We run picking hands in our own warehouses and pay for every repair. The finger joints wear first. We need a miniature strain wave reducer that sits in the joint between two finger links and turns a small motor's speed into gripping torque. We will fit about 1,000 a year.

The joint has no other bearing, so the reducer must carry the driven link and what the fingertip meets. Our fitters change joints at a bench with a screwdriver. The held and driven halves must therefore stay together in the hand, with no bearing to set.

Both links are bored 15 mm. Each grips the reducer with four radial M1.2 x 0.25 screws at 90 degrees, which go in 1.2 to 1.4 mm. They lie 1.0 mm from the rear face in the held link and 0.9 mm from the front face in the driven link. The motor's plain 3 mm shaft enters from the rear, and its own bearings hold it along the axis. The finger works indoors, dry, under a cover that keeps dust out.

| Need | Target or limit |
|---|---|
| Ratio | 50:1, either direction of turn |
| Output torque | 0.13 N·m rated, 0.24 N·m peak |
| Motor torque at rated output | 6 mN·m at most |
| Motor speed | 2,000 rpm |
| Sideways load at the fingertip, 50 mm from the axis | 4 N |
| Free play at the output | 3 arcmin at most |
| Outside diameter | 15 mm, to fit the links |
| Thickness | 8 mm at most |
| Mass | 9 g at most |
| Life at rated torque | 2,000 h |
| Cost to make | €250 at most |

# The design

**What the finger asks of the gear**

At the 8.5 mm pitch circle, 0.24 N·m is 240 / 4.25 = 56 N on the teeth, and the rated torque is 31 N. The side load tilts the output with 4 N × 50 mm = 0.2 N·m. The flexible tube bends twice per motor turn, so 2,000 h at 2,000 rpm is 480 million bends. It has to be designed for endurance.

**Getting 50:1 into a flat joint**

1. *A plain tube between two gears.* A cup is the usual flexible member, but it bends only at its open end. In a cup 6 mm deep, a rim that moves 0.085 mm changes the tooth depth by 0.02 mm over a 1.5 mm face, a fifth of the engagement. Its floor also takes thickness. I use an open tube that keeps one oval from end to end. The price is a second rigid gear and a second ball row.

2. *Tooth counts.* The tube has 100 teeth, the held rear gear 102 and the front gear 100. The ratio is 100 / (100 − 102) = −50, so the output turns against the motor. The front gear only takes the tube's slow turn off it.

3. *Tooth size.* The module is 0.085 mm. Two teeth of difference need an oval that stands out by one module, 0.085 mm, at each end of its long axis. The teeth then engage 0.105 mm deep there and pass 0.065 mm clear at the short axis.

**Bending a tube half a billion times**

4. *Wall.* The tube has an 8.2 mm bore and 0.085 mm under the teeth. The plain wall bends at E × t/2 × 3w/r² = 210,000 × 0.0425 × 0.255 / 17.16 = 133 MPa. Peak torque adds a shear of 240 / (2π × 4.14² × 0.085) = 26 MPa. The tooth roots see much more, so the teeth are only 0.085 mm thick at the pitch circle, which leaves room for a 0.095 mm root radius. I estimate 140 ± 430 MPa in the worst root at rated torque, still to be tested. That calls for 42CrMo4 at 38 to 42 HRC.

5. *Balls under the tube.* A greased oval sliding in the tube would be cheapest. At rated torque, 25° flanks push inward with 31 × tan 25° = 14 N in each gear. With friction of 0.1 at 4.1 mm radius, the drag is 0.1 × 28 × 4.1 = 11 mN·m, and the motor has 6. So each gear has a row of nineteen 0.8 mm balls beneath it, between thin 100Cr6 races.

6. *Round races on an oval cam.* The races are ground round and spring to shape. The inner race is 0.15 mm thick and bends at 210,000 × 0.075 × 0.255 / 9.77 = 411 MPa. The cam is one 42CrMo4 oval, 6.27 by 5.93 mm, running through both rows so that their long axes agree. Nothing rolls on it, so it is finish-milled.

**One bearing for the whole finger**

7. *Crossed rollers.* Two angular rows of balls would carry the finger, but they need two more ground tracks, which works against the cost limit. One row of 36 crossed rollers, 1.0 mm in diameter on an 11.7 mm circle, takes radial load, thrust and tilt. Tilt loads the worst roller with 200 / (9 × 5.85) = 3.8 N along the axis, or 5.4 N across the roller. That is about 0.7 GPa in line contact, before preload. The rollers are graded for 0.001 mm of preload.

8. *Getting the rollers in.* A split outer ring needs screws along the axis, but only 0.98 mm of wall is left behind the track, less than an M1 screw. Instead, the rollers enter through a 2.4 by 1.8 mm window, which a plug closes. Its flats fit to 0.001 mm a side. The track is ground with the plug screwed in, so a step can come only from that play.

**Teeth that see no heat**

9. *Separate gear rings.* The two bearing rings are 16MnCr5 with case-hardened tracks. Hardening would move teeth whose play is 0.001 mm, so each rigid gear is its own ring of hardened and tempered 42CrMo4, pressed in after cutting.

10. *The press carries the torque.* Interference is 0.009 to 0.021 mm. At the loosest, the rear gear holds 16 MPa × 33 mm² × 0.12 × 4.9 mm = 0.31 N·m. It needs 0.25: the output's 0.24 and the motor's 0.24 / 50 / 0.5 = 0.01. Both gears share one fit, and a tighter one would strain the collar, which has 0.3 mm of steel on each side of its threads.

11. *Broached teeth.* Wire cutting would trace 202 internal teeth on every unit. A broach finishes a gear in one pass, and at 1,000 a year that spreads the tool's price. The cost limit decides for the broach.

12. *Steel outside.* A solid steel disc of this size weighs 1,237 mm³ × 7.85 mg = 9.7 g. The bore, the space round the balls and other gaps bring the unit to about 8 g, so light-alloy rings are not needed.

**Making**

- Rear ring and front collar: turned, drilled and tapped, track case-hardened; track, gear seat and outside ground in one holding. The ring's plug pocket is milled.
- Plug: 100Cr6, milled, hardened, ground to its own ring.
- Rigid gears: turned, ground, and broached in a master seat, so that the teeth are right when pressed in.
- Tube: turned from hardened bar, bore ground, teeth cut last by a ring broach.
- Cam: turned; bore and oval finished in one holding.
- Races: turned, hardened, ground.
- Cages: moulded in PA6. They are open combs, which leave a two-part mould freely.
- Bought: balls, rollers, one M1 x 1.5 screw.

There are no cables; the motor shaft fills the bore.

**Assembly and exchange**

1. Press the rear gear down to the ring's lip and the front gear down to the collar's shoulder.
2. Put the collar's skirt into the ring, feed in the rollers, each crossed against the last, then fit the plug and its screw with thread locker.
3. Build each wave bearing: races, balls, then cage.
4. Push one bearing into each end of the round tube, down to its rib.
5. Press the cam in from the rear; its 30° nose springs everything oval.
6. Grease the teeth, as the tracks were when their balls and rollers went in, and slide this group into the gears from the rear, turning the cam until both meshes take.
7. Press or bond the motor shaft into the cam. Let the cam centre the motor while it turns slowly, then tighten the motor.

**Check against the brief**

- Ratio: met, 50:1, reversing.
- Torque: to be tested. The gear seats hold the peak by calculation, the rear one by a factor of only 1.2 with an assumed friction of 0.12; the tube's roots are the limit, with an estimated safety of 1.3 at rated torque; at peak it has still to be worked out.
- Motor torque: to be tested. 0.13 / 50 = 2.6 mN·m without loss, 5.2 at an assumed efficiency of one half.
- Speed and life: to be tested. The outer races' fatigue has to be worked out first: each wave bends them by ±210,000 × 0.1 × 0.255 / 16 = ±335 MPa.
- Fingertip load: to be tested with preload in.
- Free play: to be tested. Two meshes of 0.001 mm at 4.25 mm give 1.6 arcmin; the ball grade sets it in each unit.
- Diameter: met at 15.0 mm nominal, with the plug screw below the surface. The fit stays open until the buyer gives the bores' tolerance.
- Thickness: met, 7.0 mm against 8 mm.
- Mass: met. The disc's 9.7 g, less 0.4 g for the shaft bore and 0.7 g for the space between the races, is 8.6 g at most against 9 g; other gaps bring it to about 8 g.
- Link screws: met. Threads are 1.8 mm deep in the ring and 2.3 mm in the collar, for screws that go in 1.4 mm at most, and lie 1.0 and 0.9 mm from their faces.
- Motor shaft: met, the cam's bore is 3.0 mm H7 and open to the rear.
- Halves stay together: met, by the rollers, whose graded size leaves no bearing to set.
- Exchange with a screwdriver: missed for the reducer alone. Its cam is pressed or bonded to the motor shaft, so motor and reducer are changed as one. Before release, either the buyer agrees to stock the two as one spare and to pay for a motor with each worn reducer, or the cam gets a shaft joint that a screwdriver can undo. The model still lacks such a joint.
- Cost: not costed. Broached teeth, a single roller row and moulded cages serve it, but parts, tools and assembly must be costed against €250 before release.

Weak spots still open: the cam has no floating hub, so a badly centred motor loads the teeth; the error they can bear must be worked out, or such a hub added. Only the motor shaft holds the cam and tube along the axis, so they can slide out before it is fitted; the model needs a stop or a transport clip. One I accept: the 0.1 mm seam is no seal and relies on the finger's cover.

design.py (build123d, millimetres) builds the pieces and their assembly, and ends with product, the parts list, where each made piece names the folder of its shop programs. Its other words: bodies: what moves as one, the first standing still; joins: how the copies of a body hold; joints: a tree, each at 0 in the pose drawn; flexible: thin and springy; couples: gears, screws, belts and cables; order: each copy with the way it comes from, and how far; show: about six seconds of the product at work; stands: false if it is held, hung or bolted down; mounted: what a wall, door or bench holds; hosted: borne by the machine named in part_of; part_of: the larger machine; yearly: how many are made in a year; spec: the ratings, loads, sizes and flows of such a product; tolerances: datums, sizes and fits that matter, by piece.

FILE: design.py
"""Every piece is built about the reducer's axis, z, which points to the front face.
The rear ring is held, the cam is the input, the front collar is the output."""
from math import asin, atan2, cos, hypot, pi, radians, sin, sqrt, tan

from build123d import *


# Outside
OUTER_D = 15.0
THICKNESS = 7.0
EDGE = 0.1
COLLAR_W = 1.8
SEAM = 0.1
COLLAR_Z = THICKNESS - COLLAR_W
REAR_W = COLLAR_Z - SEAM
SEAM_EDGE = 0.05
LEAD_IN = 0.3

# Seats of the two rigid gears, in the two hardened rings of the output bearing
FRONT_SEAT_D = 10.4
SEAT_EDGE = 0.12  # on gear and seat: together, the groove in the front face
REAR_SEAT_D = 9.8
WEB_W = 1.9  # of the rear ring, round its gear
LIP_W = 0.3  # the rear gear is pressed down on it, and the collar's skirt shuts it in
REAR_GEAR_W = WEB_W - LIP_W
RELIEF_D = 9.1  # bore of the lip and of the collar's skirt
PRESS = 0.015  # interference of each gear, ground rim in ground seat
PRESS_BAND = 0.003  # plus or minus, on each rim and each seat: the fit alone carries the torque

# Mounting threads: ISO 261 M1.2 x 0.25, for screws of the host that go in 1.2 to 1.4;
# four in each ring
MOUNT_D = 1.2
PITCH = 0.25
MOUNT_COUNT = 4
MOUNT_MOUTH = 1.45
MOUNT_Z = 1.0
MOUNT_FROM_PLUG = 45
MOUNT_DEPTH = 1.8  # of the thread in the rear ring

MODULE = 0.085
FLANK_ANGLE = 25
FLEX_HRC = (38, 42)  # of the flexspline's bar
FLEX_TEETH = 100
FRONT_TEETH = FLEX_TEETH
REAR_TEETH = FLEX_TEETH + 2
RATIO = FLEX_TEETH / (FLEX_TEETH - REAR_TEETH)
WAVE = MODULE  # how far the oval stands out at its long axis
FLEX_BORE = 8.2
FLEX_WALL = 0.085  # under the teeth
TOOTH_H = 0.12
TOOTH_W = 0.085  # at the pitch circle: thin teeth leave room for a root radius of a whole module
FLEX_PITCH_R = MODULE * FLEX_TEETH / 2
FLEX_ROOT_R = FLEX_BORE / 2 + FLEX_WALL
FLEX_TIP_R = FLEX_ROOT_R + TOOTH_H
TIP_CLEAR = 0.015  # at the long axis
GEAR_TIP_R = FLEX_ROOT_R + WAVE + TIP_CLEAR
GEAR_ROOT_R = FLEX_TIP_R + WAVE + TIP_CLEAR
BACKLASH = 0.001  # of each mesh, with the gears pressed in: 1.6 arcmin at the output in all
TOOTH_LEAD = 0.2  # chamfer on the rigid gears' teeth, where the flexspline goes in

# The flexspline's bore: each outer race stops on a rib, so that the tube is held both ways along the axis
FLEX_Z = 0.1
FLEX_W = THICKNESS - 2 * FLEX_Z
FLEX_MOUTH = 8.26  # the lead-in
RIB_BORE = 8.08
RIB_W = 0.1  # low and narrow, so that it hardly stiffens the wall beside the loaded teeth

# Crossed roller bearing with a full row
ROLLER_D = 1.0
ROLLER_L = 0.95
ROLLER_EDGE = 0.08
ROLLERS = 36
TRACK_D = 11.7
TRACK_Z = 2.8
PRELOAD = 0.001  # across each roller; set by the rollers' size grade, once the gears are in
TRACK_ROOT = 0.1
TRACK_HALF = (ROLLER_D - PRELOAD) / sqrt(2)
LAND_GAP = 0.1
REAR_BORE = TRACK_D + LAND_GAP
SKIRT_D = TRACK_D - LAND_GAP
SKIRT_Z = WEB_W + SEAM

# Loading plug and its screw, ISO 261 M1 x 0.25
PLUG_W = 2.4
PLUG_L = 3.7
POCKET_CORNER = 0.6
PLUG_CORNER = 0.75  # clears the pocket's, so that only the flats bear
PLUG_PLAY = 0.001  # a side: sides, nose and heel are ground to a push fit in the window
PLUG_SEAT = 6.4  # from the axis
COUNTERBORE_D = 2.1
COUNTERBORE_DEPTH = 0.6
SCREW_D = 1.0
SCREW_L = 1.5
SCREW_HEAD_D = 1.8
SCREW_HEAD_H = 0.3
SCREW_CLEAR = 1.1
SCREW_SLOT = 0.25
SCREW_SEAT = OUTER_D / 2 - COUNTERBORE_DEPTH
SCREW_TAPPED = PLUG_SEAT - REAR_SEAT_D / 2  # right through

# Wave generator; its diameters are those of the round rings, and the mean of the oval
SHAFT_D = 3.0  # ISO 286 H7, for a 3 mm motor shaft, pressed or bonded
SHAFT_EDGE = 0.17
CAM_D = 6.1
CAM_Z = 0.3
CAM_L = THICKNESS - 2 * CAM_Z  # of the oval
CAM_NOSE = 30  # degrees: the lead-in that springs the round bearings to the oval
FLANGE_D = 6.6  # behind the rear inner race
FLANGE_W = 0.2
RACE_PRESS = 0.002  # of the inner races, paired with the cam by gauge; light, since the oval keys them
BALL_D = 0.8
BALLS = 19
BALL_CIRCLE = 7.1
BALL_PLAY = RACE_PRESS  # taken up by the inner race's fit; each row's ball grade sets its depth of mesh
GROOVE_R = 0.52 * BALL_D
INNER_GROOVE = (BALL_CIRCLE - BALL_D - BALL_PLAY) / 2 + GROOVE_R  # radius at which the groove's arc has its centre
OUTER_GROOVE = (BALL_CIRCLE + BALL_D + BALL_PLAY) / 2 - GROOVE_R
INNER_D = 6.4
INNER_W = 1.2
OUTER_BORE = 7.8
OUTER_SEAT = FLEX_BORE  # a push fit without interference, paired by gauge
OUTER_W = 1.6  # from the flexspline's end to its rib
RACE_EDGE = 0.03
ROW_Z = CAM_Z + INNER_W / 2  # each row from its own face
CROWN_BORE = 6.7
CROWN_D = 7.5
CROWN_TIP = 0.3  # past the balls' centres
CROWN_BACK = 0.9  # behind the balls' centres
CAGE_BORE = 6.5  # the back ring, which lies between the two rows
CAGE_D = 7.75
CAGE_GAP = 0.2  # the two cages stand back to back, and keep each other on the balls
CAGE_BACK = (THICKNESS - CAGE_GAP) / 2 - ROW_Z
CAGE_TAPER = 0.2
POCKET_D = 0.95  # the balls run ahead and fall behind as the oval passes
WELL_R = (CAGE_BORE + CAGE_D) / 4  # the gate lies in a well in the back face, so that its stub clears the other cage
WELL_D = 0.9  # at its floor
WELL_MOUTH = 1.2
WELL_DEPTH = 0.6

PLUG_ANGLE = 109
COLLAR_ANGLE = 3
WAVE_ANGLE = 147


def polar(r, angle):
    return r * cos(angle), r * sin(angle)


def toothed(count, flank, inner_r, outer_r, land=False):
    """The arcs of a toothed outline, three points (radius, angle) each; flank is two points on the first flank.

    Troughs are fully rounded; so are the crests, unless they keep a land of the turned circle.
    """
    (x0, y0), (x1, y1) = flank
    lean, half = atan2(y0 - y1, x1 - x0), pi / count
    offset = x0 * sin(lean) + y0 * cos(lean)
    crest = (offset - outer_r * sin(lean)) / (1 - sin(lean))
    trough = (inner_r * sin(lean + half) - offset) / (1 - sin(lean + half))
    x, y = polar(inner_r + trough, half)
    ends = [(outer_r - crest + crest * sin(lean), crest * cos(lean)), (x - trough * sin(lean), y - trough * cos(lean))]
    (top_r, top), (foot_r, foot) = [(hypot(x, y), atan2(y, x)) for x, y in ends]
    if land:
        top_r, top = outer_r, asin(offset / outer_r) - lean
    rounds = [[(top_r, -top), (outer_r, 0), (top_r, top)], [(foot_r, foot), (inner_r, half), (foot_r, 2 * half - foot)]]
    return [[(r, a + 2 * half * k) for r, a in points] for k in range(count) for points in rounds]


def bent(r, angle):
    """Where a point (radius, angle) of the round flexspline lies on the oval; the wall bends without stretching."""
    wall_r = (FLEX_BORE + FLEX_WALL) / 2
    along = WAVE * sin(2 * angle) * (1.5 * (r - wall_r) / wall_r - 0.5)
    return r + WAVE * cos(2 * angle), angle + along / r


def gear_rounds(count):
    """The opening of a rigid gear: each flank just touches the path that a flexspline tooth takes as the oval passes."""
    def reach(r, angle):
        path = []
        for turn in (radians(k / 2) for k in range(-90, 91)):
            far, at = bent(r, angle + turn)
            path.append(polar(far, at - turn * FLEX_TEETH / count))
        x, y = max(path, key=lambda p: p[0] * tan(radians(FLANK_ANGLE)) + p[1])
        return x, y + BACKLASH / 2
    top, foot = FLEX_ROUNDS[0][-1], FLEX_ROUNDS[1][0]
    return toothed(count, [reach(*foot), reach(*top)], GEAR_TIP_R, GEAR_ROOT_R)


def tooth_face(rounds):
    """The sketch of a toothed outline: its rounds, and the flanks between them."""
    arcs = [[polar(r, a) for r, a in points] for points in rounds]
    edges = []
    for arc, following in zip(arcs, [*arcs[1:], arcs[0]]):
        edges += [Edge.make_three_point_arc(*arc), Edge.make_line(arc[-1], following[0])]
    return Face(Wire(edges))


def oval_sections(profile):
    """The sketches of a turned profile (diameter, z) that is sprung to the oval."""
    return [Face(Wire([Edge.make_ellipse(d / 2 + WAVE, d / 2 - WAVE, Plane.XY.offset(z))])) for d, z in profile]


def oval(mean_d):
    """The factors that spring a round race of that diameter to the oval."""
    return 1 + 2 * WAVE / mean_d, 1 - 2 * WAVE / mean_d, 1


def vee(land_r, side, z):
    """Three corners of a roller track in a land, rising along the axis; side 1 is the outer track."""
    mouth = TRACK_HALF - abs(land_r - TRACK_D / 2)
    return [(land_r, z - mouth), (TRACK_D / 2 + side * TRACK_HALF, z), (land_r, z + mouth)]


def radial(angle, r, z):
    """A plane at radius r whose normal points outward."""
    return Plane(origin=(*polar(r, radians(angle)), z), z_dir=(*polar(1, radians(angle)), 0))


FLEX_FLANK = [(FLEX_PITCH_R + rise, TOOTH_W / 2 - rise * tan(radians(FLANK_ANGLE))) for rise in (0, MODULE)]
FLEX_ROUNDS = toothed(FLEX_TEETH, FLEX_FLANK, FLEX_ROOT_R, FLEX_TIP_R, land=True)
FRONT_ROUNDS = gear_rounds(FRONT_TEETH)
REAR_ROUNDS = gear_rounds(REAR_TEETH)
FLEX_SEAT = [(FLEX_MOUTH, 0), (FLEX_BORE, LEAD_IN), (FLEX_BORE, FLEX_W - LEAD_IN), (FLEX_MOUTH, FLEX_W)]
RIBS = [OUTER_W, FLEX_W - OUTER_W - RIB_W]
REAR_MOUNTS = [MOUNT_FROM_PLUG + k * 360 / MOUNT_COUNT for k in range(MOUNT_COUNT)]
COLLAR_MOUNTS = [k * 360 / MOUNT_COUNT for k in range(MOUNT_COUNT)]


def rear_blank():
    """The turned shape that the rear ring and its plug share."""
    r, bore, seat, lip = OUTER_D / 2, REAR_BORE / 2, REAR_SEAT_D / 2, RELIEF_D / 2
    track = vee(bore, 1, TRACK_Z)
    with BuildPart() as blank:
        with BuildSketch(Plane.XZ) as section:
            Polygon((lip + SEAM_EDGE, 0), (r - EDGE, 0), (r, EDGE), (r, REAR_W - SEAM_EDGE), (r - SEAM_EDGE, REAR_W),
                    (bore + LEAD_IN, REAR_W), (bore, REAR_W - LEAD_IN), *reversed(track), (bore, WEB_W),
                    (seat + SEAT_EDGE, WEB_W), (seat, WEB_W - SEAT_EDGE), (seat, LIP_W), (lip, LIP_W), (lip, SEAM_EDGE), align=None)
            fillet(section.vertices().sort_by_distance((*track[1], 0))[0], TRACK_ROOT)
        revolve(axis=Axis.Z)
    return blank.part


def plug_room(play, corner):
    """The plug's pocket: a seat that is open to the rear face, and a closed window through the track, which locates it."""
    width, window = PLUG_W - 2 * play, PLUG_L - WEB_W - 2 * play
    with BuildPart() as room:
        with BuildSketch(Plane.YZ.offset(PLUG_SEAT)):
            RectangleRounded(width, 2 * PLUG_L, corner)
        extrude(amount=OUTER_D / 2)
        with BuildSketch(Plane.YZ.offset(PLUG_SEAT)):
            with Locations((0, PLUG_L - window / 2)):
                RectangleRounded(width, window, corner)
        extrude(amount=(REAR_SEAT_D + REAR_BORE) / 4 - PLUG_SEAT)
    return room.part


def make_rear_ring():
    """The held ring of the output bearing, with the outer roller track and the rear gear's seat."""
    with BuildPart() as ring:
        add(rear_blank())
        add(plug_room(0, POCKET_CORNER), mode=Mode.SUBTRACT)
        with Locations(*[radial(a, OUTER_D / 2, MOUNT_Z) for a in REAR_MOUNTS]):
            CounterSinkHole(MOUNT_D / 2, MOUNT_MOUTH / 2, MOUNT_DEPTH, 90)
            Hole((MOUNT_D - PITCH) / 2, (OUTER_D - RELIEF_D) / 2)
        with Locations(radial(0, PLUG_SEAT, MOUNT_Z)):
            Hole(SCREW_D / 2, SCREW_TAPPED + EDGE)
    return ring.part


def make_plug():
    """Closes the outer track once the rollers are in; its counterbore breaks through the rear face."""
    with BuildPart() as plug:
        add(rear_blank())
        add(plug_room(PLUG_PLAY, PLUG_CORNER), mode=Mode.INTERSECT)
        # Lead-ins at heel and nose
        with BuildSketch(Plane.XZ):
            with Locations((REAR_BORE / 2, WEB_W), (REAR_BORE / 2, PLUG_L)):
                RegularPolygon(EDGE, 4)
        revolve(axis=Axis.Z, mode=Mode.SUBTRACT)
        with Locations(radial(0, OUTER_D / 2, MOUNT_Z)):
            CounterBoreHole(SCREW_CLEAR / 2, COUNTERBORE_D / 2, COUNTERBORE_DEPTH, OUTER_D / 2 - PLUG_SEAT)
    return plug.part


def make_plug_screw():
    """Precision screw with a low slotted head."""
    with BuildPart() as screw:
        Cylinder(SCREW_HEAD_D / 2, SCREW_HEAD_H, align=(Align.CENTER, Align.CENTER, Align.MIN))
        chamfer(screw.edges().sort_by(Axis.Z)[-1], EDGE)
        Cylinder(SCREW_D / 2, SCREW_L, align=(Align.CENTER, Align.CENTER, Align.MAX))
        chamfer(screw.edges().sort_by(Axis.Z)[0], EDGE)
        with Locations((0, 0, SCREW_HEAD_H)):
            Box(SCREW_HEAD_D, SCREW_SLOT, SCREW_HEAD_H, mode=Mode.SUBTRACT)
    return screw.part


def rigid_gear(seat_d, width, rounds):
    """A toothed ring, with lead-ins at its rear end for its seat and for the flexspline."""
    r, pilot = (seat_d + PRESS) / 2, GEAR_TIP_R - EDGE
    with BuildPart() as gear:
        with BuildSketch(Plane.XZ):
            Polygon((GEAR_TIP_R + TOOTH_LEAD, 0), (r - EDGE, 0), (r, LEAD_IN), (r, width - SEAT_EDGE), (r - SEAT_EDGE, width),
                    (pilot, width), (pilot, TOOTH_LEAD + EDGE), align=None)
        revolve(axis=Axis.Z)
        extrude(tooth_face(rounds), amount=width, mode=Mode.SUBTRACT)
    return gear.part


def make_front_gear():
    """The output gear, with as many teeth as the flexspline."""
    return rigid_gear(FRONT_SEAT_D, COLLAR_W, FRONT_ROUNDS)


def make_rear_gear():
    """The held gear, with two teeth more."""
    return rigid_gear(REAR_SEAT_D, REAR_GEAR_W, REAR_ROUNDS)


def make_front_collar():
    """The output flange, with the front gear's seat, and a skirt behind it that carries the inner roller track."""
    r, seat, skirt, bore, end = OUTER_D / 2, FRONT_SEAT_D / 2, SKIRT_D / 2, RELIEF_D / 2, SKIRT_Z - COLLAR_Z
    track = vee(skirt, -1, TRACK_Z - COLLAR_Z)
    with BuildPart() as collar:
        with BuildSketch(Plane.XZ) as section:
            Polygon((bore + EDGE, end), (skirt - SEAM_EDGE, end), (skirt, end + SEAM_EDGE), *track, (skirt, 0),
                    (r - SEAM_EDGE, 0), (r, SEAM_EDGE), (r, COLLAR_W - EDGE), (r - EDGE, COLLAR_W),
                    (seat + SEAT_EDGE, COLLAR_W), (seat, COLLAR_W - SEAT_EDGE), (seat, 0), (bore, 0), (bore, end + EDGE), align=None)
            fillet(section.vertices().sort_by_distance((*track[1], 0))[0], TRACK_ROOT)
        revolve(axis=Axis.Z)
        with Locations(*[radial(a, r, COLLAR_W / 2) for a in COLLAR_MOUNTS]):
            CounterSinkHole(MOUNT_D / 2, MOUNT_MOUTH / 2, r - seat + EDGE, 90)
    return collar.part


def flexspline_room():
    """The flexspline's bore, with a lead-in at each end and a rib behind each bearing."""
    with BuildPart() as room:
        loft(oval_sections(FLEX_SEAT), ruled=True)
        with BuildSketch(*[Plane.XY.offset(z) for z in RIBS]):
            Circle(FLEX_TIP_R)
            Ellipse(RIB_BORE / 2 + WAVE, RIB_BORE / 2 - WAVE, mode=Mode.SUBTRACT)
        extrude(amount=RIB_W, mode=Mode.SUBTRACT)
    return room.part


def make_flexspline():
    """The thin toothed tube, as it sits on the oval; it is made round."""
    with BuildPart() as tube:
        extrude(tooth_face([[bent(r, a) for r, a in points] for points in FLEX_ROUNDS]), amount=FLEX_W)
        add(flexspline_room(), mode=Mode.SUBTRACT)
    return tube.part


def make_cam():
    """The input: one oval through both bearings, with a tapered nose in front and a flange to stop on behind."""
    seat = CAM_D + RACE_PRESS
    with BuildPart() as cam:
        loft(oval_sections([(seat, 0), (seat, CAM_L - LEAD_IN), (seat - 2 * LEAD_IN * tan(radians(CAM_NOSE)), CAM_L)]), ruled=True)
        Cylinder(FLANGE_D / 2, FLANGE_W, align=(Align.CENTER, Align.CENTER, Align.MAX))
        chamfer(cam.edges().sort_by(Axis.Z)[0], SEAM_EDGE)
        Hole(SHAFT_D / 2)
        chamfer([e for e in cam.edges().filter_by(GeomType.CIRCLE) if e.radius < CAM_D / 3], SHAFT_EDGE)
    return cam.part


def race(bore, outside, width, groove_r):
    """A thin bearing ring about its ball row, sprung to the oval; it is made round."""
    with BuildPart() as ring:
        with BuildSketch(Plane.XZ) as section:
            with Locations(((bore + outside) / 4, 0)):
                Rectangle((outside - bore) / 2, width)
            chamfer(section.vertices(), RACE_EDGE)
            with Locations((groove_r, 0)):
                Circle(GROOVE_R, mode=Mode.SUBTRACT)
        revolve(axis=Axis.Z)
        scale(by=oval((bore + outside) / 2))
    return ring.part


def make_inner_race():
    return race(CAM_D, INNER_D, INNER_W, INNER_GROOVE)


def make_outer_race():
    return race(OUTER_BORE, OUTER_SEAT, OUTER_W, OUTER_GROOVE)


def gate_well():
    """The recess round the cage's gate."""
    with BuildPart() as well:
        with Locations((WELL_R, 0, -CAGE_BACK)):
            Cone(WELL_MOUTH / 2, WELL_D / 2, WELL_DEPTH, align=(Align.CENTER, Align.CENTER, Align.MIN))
    return well.part


def make_cage():
    """A comb cage about its ball row; the fingers reach past the balls' centres."""
    with BuildPart() as cage:
        with BuildSketch(Plane.XZ):
            Polygon((CAGE_BORE / 2, -CAGE_BACK), (CAGE_D / 2, -CAGE_BACK), (CAGE_D / 2, -CROWN_BACK - CAGE_TAPER),
                    (CROWN_D / 2, -CROWN_BACK), (CROWN_D / 2, CROWN_TIP), (CROWN_BORE / 2, CROWN_TIP),
                    (CROWN_BORE / 2, -CROWN_BACK), (CAGE_BORE / 2, -CROWN_BACK - CAGE_TAPER), align=None)
        revolve(axis=Axis.Z)
        # Open pockets, without the lips that would tear off in a two-part mould
        with PolarLocations(BALL_CIRCLE / 2, BALLS):
            Cylinder(POCKET_D / 2, BALL_D, align=(Align.CENTER, Align.CENTER, Align.MIN), mode=Mode.SUBTRACT)
            Sphere(POCKET_D / 2, mode=Mode.SUBTRACT)
        add(gate_well(), mode=Mode.SUBTRACT)
    return cage.part


def make_ball():
    with BuildPart() as ball:
        Sphere(BALL_D / 2)
    return ball.part


def make_roller():
    with BuildPart() as roller:
        Cylinder(ROLLER_D / 2, ROLLER_L)
        chamfer(roller.edges().filter_by(GeomType.CIRCLE), ROLLER_EDGE)
    return roller.part


# The reducer lies on its side, with the front face toward -y.
UNIT = Location((0, THICKNESS / 2, OUTER_D / 2), (90, 0, 0))
HOUSING = UNIT * Rot(Z=PLUG_ANGLE)
LONG_AXIS = UNIT * Rot(Z=WAVE_ANGLE)
ROWS = [LONG_AXIS * Pos(Z=THICKNESS - ROW_Z), LONG_AXIS * Pos(Z=ROW_Z)]
BALL_ANGLES = [2 * pi * k / BALLS for k in range(BALLS)]
BALL_PLACES = [row * Pos(*polar(BALL_CIRCLE / 2 + WAVE * cos(2 * a), a)) for row in ROWS for a in BALL_ANGLES]
ROLLER_PLACES = [HOUSING * Rot(Z=k * 360 / ROLLERS) * Pos(TRACK_D / 2, 0, TRACK_Z) * Rot(Y=45 * (-1) ** k) for k in range(ROLLERS)]

if __name__ == "__main__":
    inner_race, outer_race, cage = make_inner_race(), make_outer_race(), make_cage()
    ball, roller = make_ball(), make_roller()
    assembly = Compound(children=[
        HOUSING * make_rear_ring(),  # Rear ring-1
        HOUSING * make_plug(),  # Loading plug-1
        HOUSING * Pos(SCREW_SEAT, 0, MOUNT_Z) * Rot(Y=90) * make_plug_screw(),  # Plug screw-1
        LONG_AXIS * Pos(Z=LIP_W) * make_rear_gear(),  # Rear gear-1
        LONG_AXIS * Pos(Z=COLLAR_Z) * make_front_gear(),  # Front gear-1
        UNIT * Rot(Z=COLLAR_ANGLE) * Pos(Z=COLLAR_Z) * make_front_collar(),  # Front collar-1
        *[place * roller for place in ROLLER_PLACES],  # Roller
        LONG_AXIS * Pos(Z=FLEX_Z) * make_flexspline(),  # Flexspline-1
        LONG_AXIS * Pos(Z=CAM_Z) * make_cam(),  # Cam-1
        *[row * inner_race for row in ROWS],  # Inner race
        *[row * outer_race for row in ROWS],  # Outer race
        ROWS[0] * cage,  # Cage-1
        ROWS[1] * Rot(X=180) * cage,  # Cage-2
        *[place * ball for place in BALL_PLACES],  # Ball
    ])

CENTRE = [0, 0, OUTER_D / 2]
FRONT, BACK = [0, -1, 0], [0, 1, 0]
FRONT_BALLS, REAR_BALLS = ([f"Ball-{first + k}" for k in range(BALLS)] for first in (1, BALLS + 1))
ALL_ROLLERS = [f"Roller-{k + 1}" for k in range(ROLLERS)]
RATED, PEAK = 0.13, 0.24
EFFICIENCY = 0.5

# Rolling without slip: cages and balls for one turn of the input, the rollers for one turn of the output
LOADED_D = BALL_CIRCLE + 2 * WAVE  # the balls at the long axis carry the load, and drive the cage
CAGE_TURNS = (LOADED_D - BALL_D + (LOADED_D + BALL_D) / RATIO) / (2 * LOADED_D)
BALL_TURNS = (CAGE_TURNS - 1) * (LOADED_D - BALL_D) / BALL_D
TRAIN_TURNS = (TRACK_D - ROLLER_D / sqrt(2)) / (2 * TRACK_D)
ROLLER_TURNS = (TRAIN_TURNS - 1) * (TRACK_D - ROLLER_D / sqrt(2)) / ROLLER_D


def outward(angle, length=1):
    x, z = polar(length, radians(angle))
    return [x, 0, z]


def rolling(joint, drive, ratio, element, track):
    return {"follows": joint, "drive": drive, "ratio": ratio, "between": [element, track], "friction": True, "planet": True}


def ground_fit(d, z):
    """The band of a gear's rim or seat, at a point between the radial holes."""
    return {"features": [{"at": [*polar(d / 2, radians(MOUNT_FROM_PLUG / 2)), z], "size": [-PRESS_BAND, PRESS_BAND], "ra": 0.4}]}


def loading_rollers():
    """Each roller drops through the plug's window and is pushed round the track, the farthest first."""
    steps = [{"put": [name], "from": outward(PLUG_ANGLE), "travel": 3} for name in ALL_ROLLERS]
    for k, step in enumerate(steps[1:], 1):
        step["turn"] = {"at": CENTRE, "axis": FRONT, "angle": -k * 360 / ROLLERS}
    return steps[::-1]


def wave_bearing(row, balls, face):
    """With the inner race pushed aside, the balls go in at the wide side and are spread; then the cage slides on."""
    # The races are still round at this step, and the outer one is sprung to let the last balls in
    inner, outer, cage = (f"{name}-{row}" for name in ("Inner race", "Outer race", "Cage"))
    steps = [{"put": [inner, outer]}]
    for k in sorted(range(-(BALLS // 2), BALLS // 2 + 1), key=abs, reverse=True):
        step = {"put": [balls[k]], "from": face, "travel": 2, "aside": {inner: outward(WAVE_ANGLE, -0.15)}}
        steps.append({**step, "turn": {"at": CENTRE, "axis": FRONT, "angle": -k * 360 / BALLS}} if k else step)
    return [*steps, {"put": [cage], "from": [-v for v in face], "travel": 3}]


product = {
    "name": "Miniature strain wave reducer FD 03S, 15 x 7 mm, 50:1",
    "yearly": 1000,
    "part_of": "robot finger joint",
    "stands": False,
    "mounted": ["Rear ring-1"],
    "pieces": {
        "Rear ring": {"folder": "rear_ring", "material": "case-hardening steel 16MnCr5", "finish": "steel",
                      "threads": [{"male": False, "d": SCREW_D, "pitch": PITCH, "from": [PLUG_SEAT, 0, MOUNT_Z], "to": [PLUG_SEAT - SCREW_TAPPED, 0, MOUNT_Z]}]},
        "Loading plug": {"folder": "plug", "material": "bearing steel 100Cr6", "finish": "steel"},
        "Plug screw": {"bought": f"precision screw M1 x {SCREW_L}, low head", "material": "steel", "finish": "blackened steel", "grams": 0.015,
                       "threads": [{"male": True, "d": SCREW_D, "pitch": PITCH, "from": [0, 0, 0], "to": [0, 0, -SCREW_L]}]},
        # Both gears are of bar that is hardened and tempered as sold; their teeth are broached, not cut by wire
        "Rear gear": {"folder": "rear_gear", "material": "alloy steel 42CrMo4", "finish": "#808082 steel"},
        "Front gear": {"folder": "front_gear", "material": "alloy steel 42CrMo4", "finish": "#808082 steel"},
        "Front collar": {"folder": "front_collar", "material": "case-hardening steel 16MnCr5", "finish": "steel"},
        "Roller": {"bought": "hardened bearing roller 1 x 0.95, sorted by the micron", "material": "bearing steel 100Cr6", "finish": "polished steel", "grams": 0.006},
        "Flexspline": {"folder": "flexspline", "material": "alloy steel 42CrMo4", "finish": "steel", "flexible": True},
        # Nothing rolls on it. Its bar is hardened and tempered as sold, and its oval is finish-milled, not form-ground
        "Cam": {"folder": "cam", "material": "alloy steel 42CrMo4", "finish": "steel"},
        "Inner race": {"folder": "inner_race", "material": "bearing steel 100Cr6", "finish": "polished steel", "flexible": True},
        "Outer race": {"folder": "outer_race", "material": "bearing steel 100Cr6", "finish": "polished steel", "flexible": True},
        "Cage": {"folder": "cage", "material": "PA6", "finish": "#3a3a34 plastic"},
        "Ball": {"bought": f"BALL {BALL_D}"},
    },
    "bodies": {
        "housing": ["Rear ring-1", "Rear gear-1", "Loading plug-1", "Plug screw-1"],
        # The flexspline and the front gear have the same count of teeth, so they turn as one.
        "output": ["Front gear-1", "Front collar-1", "Flexspline-1", "Outer race-1", "Outer race-2"],
        "wave generator": ["Cam-1", "Inner race-1", "Inner race-2"],
        "front cage": ["Cage-1", *FRONT_BALLS[1:]],
        "front ball": FRONT_BALLS[:1],
        "rear cage": ["Cage-2", *REAR_BALLS[1:]],
        "rear ball": REAR_BALLS[:1],
        "roller train": ALL_ROLLERS[1:],
        "roller": ALL_ROLLERS[:1],
    },
    "joins": [["Front gear-1", "Front collar-1", "press"], ["Rear gear-1", "Rear ring-1", "press"],
              ["Inner race-1", "Cam-1", "press"], ["Inner race-2", "Cam-1", "press"]],
    "tolerances": {"Front gear": ground_fit(FRONT_SEAT_D + PRESS, COLLAR_W / 2), "Front collar": ground_fit(FRONT_SEAT_D, COLLAR_W / 2),
                   "Rear gear": ground_fit(REAR_SEAT_D + PRESS, REAR_GEAR_W / 2), "Rear ring": ground_fit(REAR_SEAT_D, MOUNT_Z)},
    "joints": [
        # The host's motor shaft carries the cam, and locates the wave generator along the axis.
        {"name": "input", "type": "hinge", "on": "housing", "moves": "wave generator", "at": CENTRE, "axis": FRONT, "hosted": True},
        {"name": "output", "type": "hinge", "on": "housing", "moves": "output", "at": CENTRE, "axis": FRONT},
        {"name": "front cage", "type": "hinge", "on": "housing", "moves": "front cage", "at": CENTRE, "axis": FRONT},
        {"name": "front ball", "type": "hinge", "on": "front cage", "moves": "front ball", "at": list(BALL_PLACES[0].position), "axis": FRONT},
        {"name": "rear cage", "type": "hinge", "on": "housing", "moves": "rear cage", "at": CENTRE, "axis": FRONT},
        {"name": "rear ball", "type": "hinge", "on": "rear cage", "moves": "rear ball", "at": list(BALL_PLACES[BALLS].position), "axis": FRONT},
        {"name": "roller train", "type": "hinge", "on": "housing", "moves": "roller train", "at": CENTRE, "axis": FRONT},
        {"name": "roller", "type": "hinge", "on": "roller train", "moves": "roller", "at": list(ROLLER_PLACES[0].position),
         "axis": list(ROLLER_PLACES[0].z_axis.direction)},
    ],
    "couples": [
        # Each turn of the cam walks the flexspline back by two teeth in the rear gear.
        # The cam has no teeth and does not touch the flexspline: it bends it through the two ball bearings
        {"follows": "output", "drive": "input", "ratio": 1 / RATIO, "between": ["Flexspline-1", "Cam-1"]},
        rolling("front cage", "input", CAGE_TURNS, FRONT_BALLS[0], "Outer race-1"),
        rolling("front ball", "input", BALL_TURNS, FRONT_BALLS[0], "Inner race-1"),
        rolling("rear cage", "input", CAGE_TURNS, REAR_BALLS[0], "Outer race-2"),
        rolling("rear ball", "input", BALL_TURNS, REAR_BALLS[0], "Inner race-2"),
        rolling("roller train", "output", TRAIN_TURNS, ALL_ROLLERS[0], "Loading plug-1"),
        rolling("roller", "output", ROLLER_TURNS, ALL_ROLLERS[0], "Front collar-1"),
    ],
    # Teeth and tracks get a film of lithium soap grease as they go in, which is not drawn
    "order": [
        {"put": ["Rear ring-1"]},
        {"put": ["Rear gear-1"], "from": FRONT, "travel": 6},
        {"group": "output ring", "steps": [{"put": ["Front collar-1"]}, {"put": ["Front gear-1"], "from": FRONT, "travel": 3}]},
        {"put": ["@output ring"], "from": FRONT, "travel": 5},
        # Ring and plug come ground as a pair; the plug is out only while the rollers go in.
        *loading_rollers(),
        {"put": ["Loading plug-1"], "from": outward(PLUG_ANGLE), "travel": 3},
        {"put": ["Plug screw-1"], "from": outward(PLUG_ANGLE), "travel": 3},
        {"group": "front bearing", "steps": wave_bearing(1, FRONT_BALLS, FRONT)},
        {"group": "rear bearing", "steps": wave_bearing(2, REAR_BALLS, BACK)},
        # The bearings go into the flexspline while all three are round, each down to its rib; the cam's nose then springs them oval.
        {"group": "wave generator", "steps": [{"put": ["Flexspline-1"]},
                                              {"put": ["@front bearing"], "from": FRONT, "travel": 4},
                                              {"put": ["@rear bearing"], "from": BACK, "travel": 4},
                                              {"put": ["Cam-1"], "from": BACK, "travel": 8}]},
        {"put": ["@wave generator"], "from": BACK, "travel": 8},
    ],
    "show": [{"move": {"input": 360}, "seconds": 1.5},
             {"move": {"input": -60 * RATIO}, "seconds": 2.5},
             {"move": {"input": 0}, "seconds": 2.5}],
    "spec": {
        "size": [OUTER_D, THICKNESS, OUTER_D],
        "grams": 8,
        "mates": [[ring, f"M{MOUNT_D}x{PITCH}"] for ring in ("Rear ring-1", "Front collar-1")],
        "loads": [{"joint": "output", "newton_metres": PEAK}],
        "work": [{"drive": "input", "by": "motor", "out": "output", "travel": 360 / -RATIO, "newtons": 1000 * RATED,
                  "rated": 1000 * RATED / -RATIO / EFFICIENCY}],
    },
}
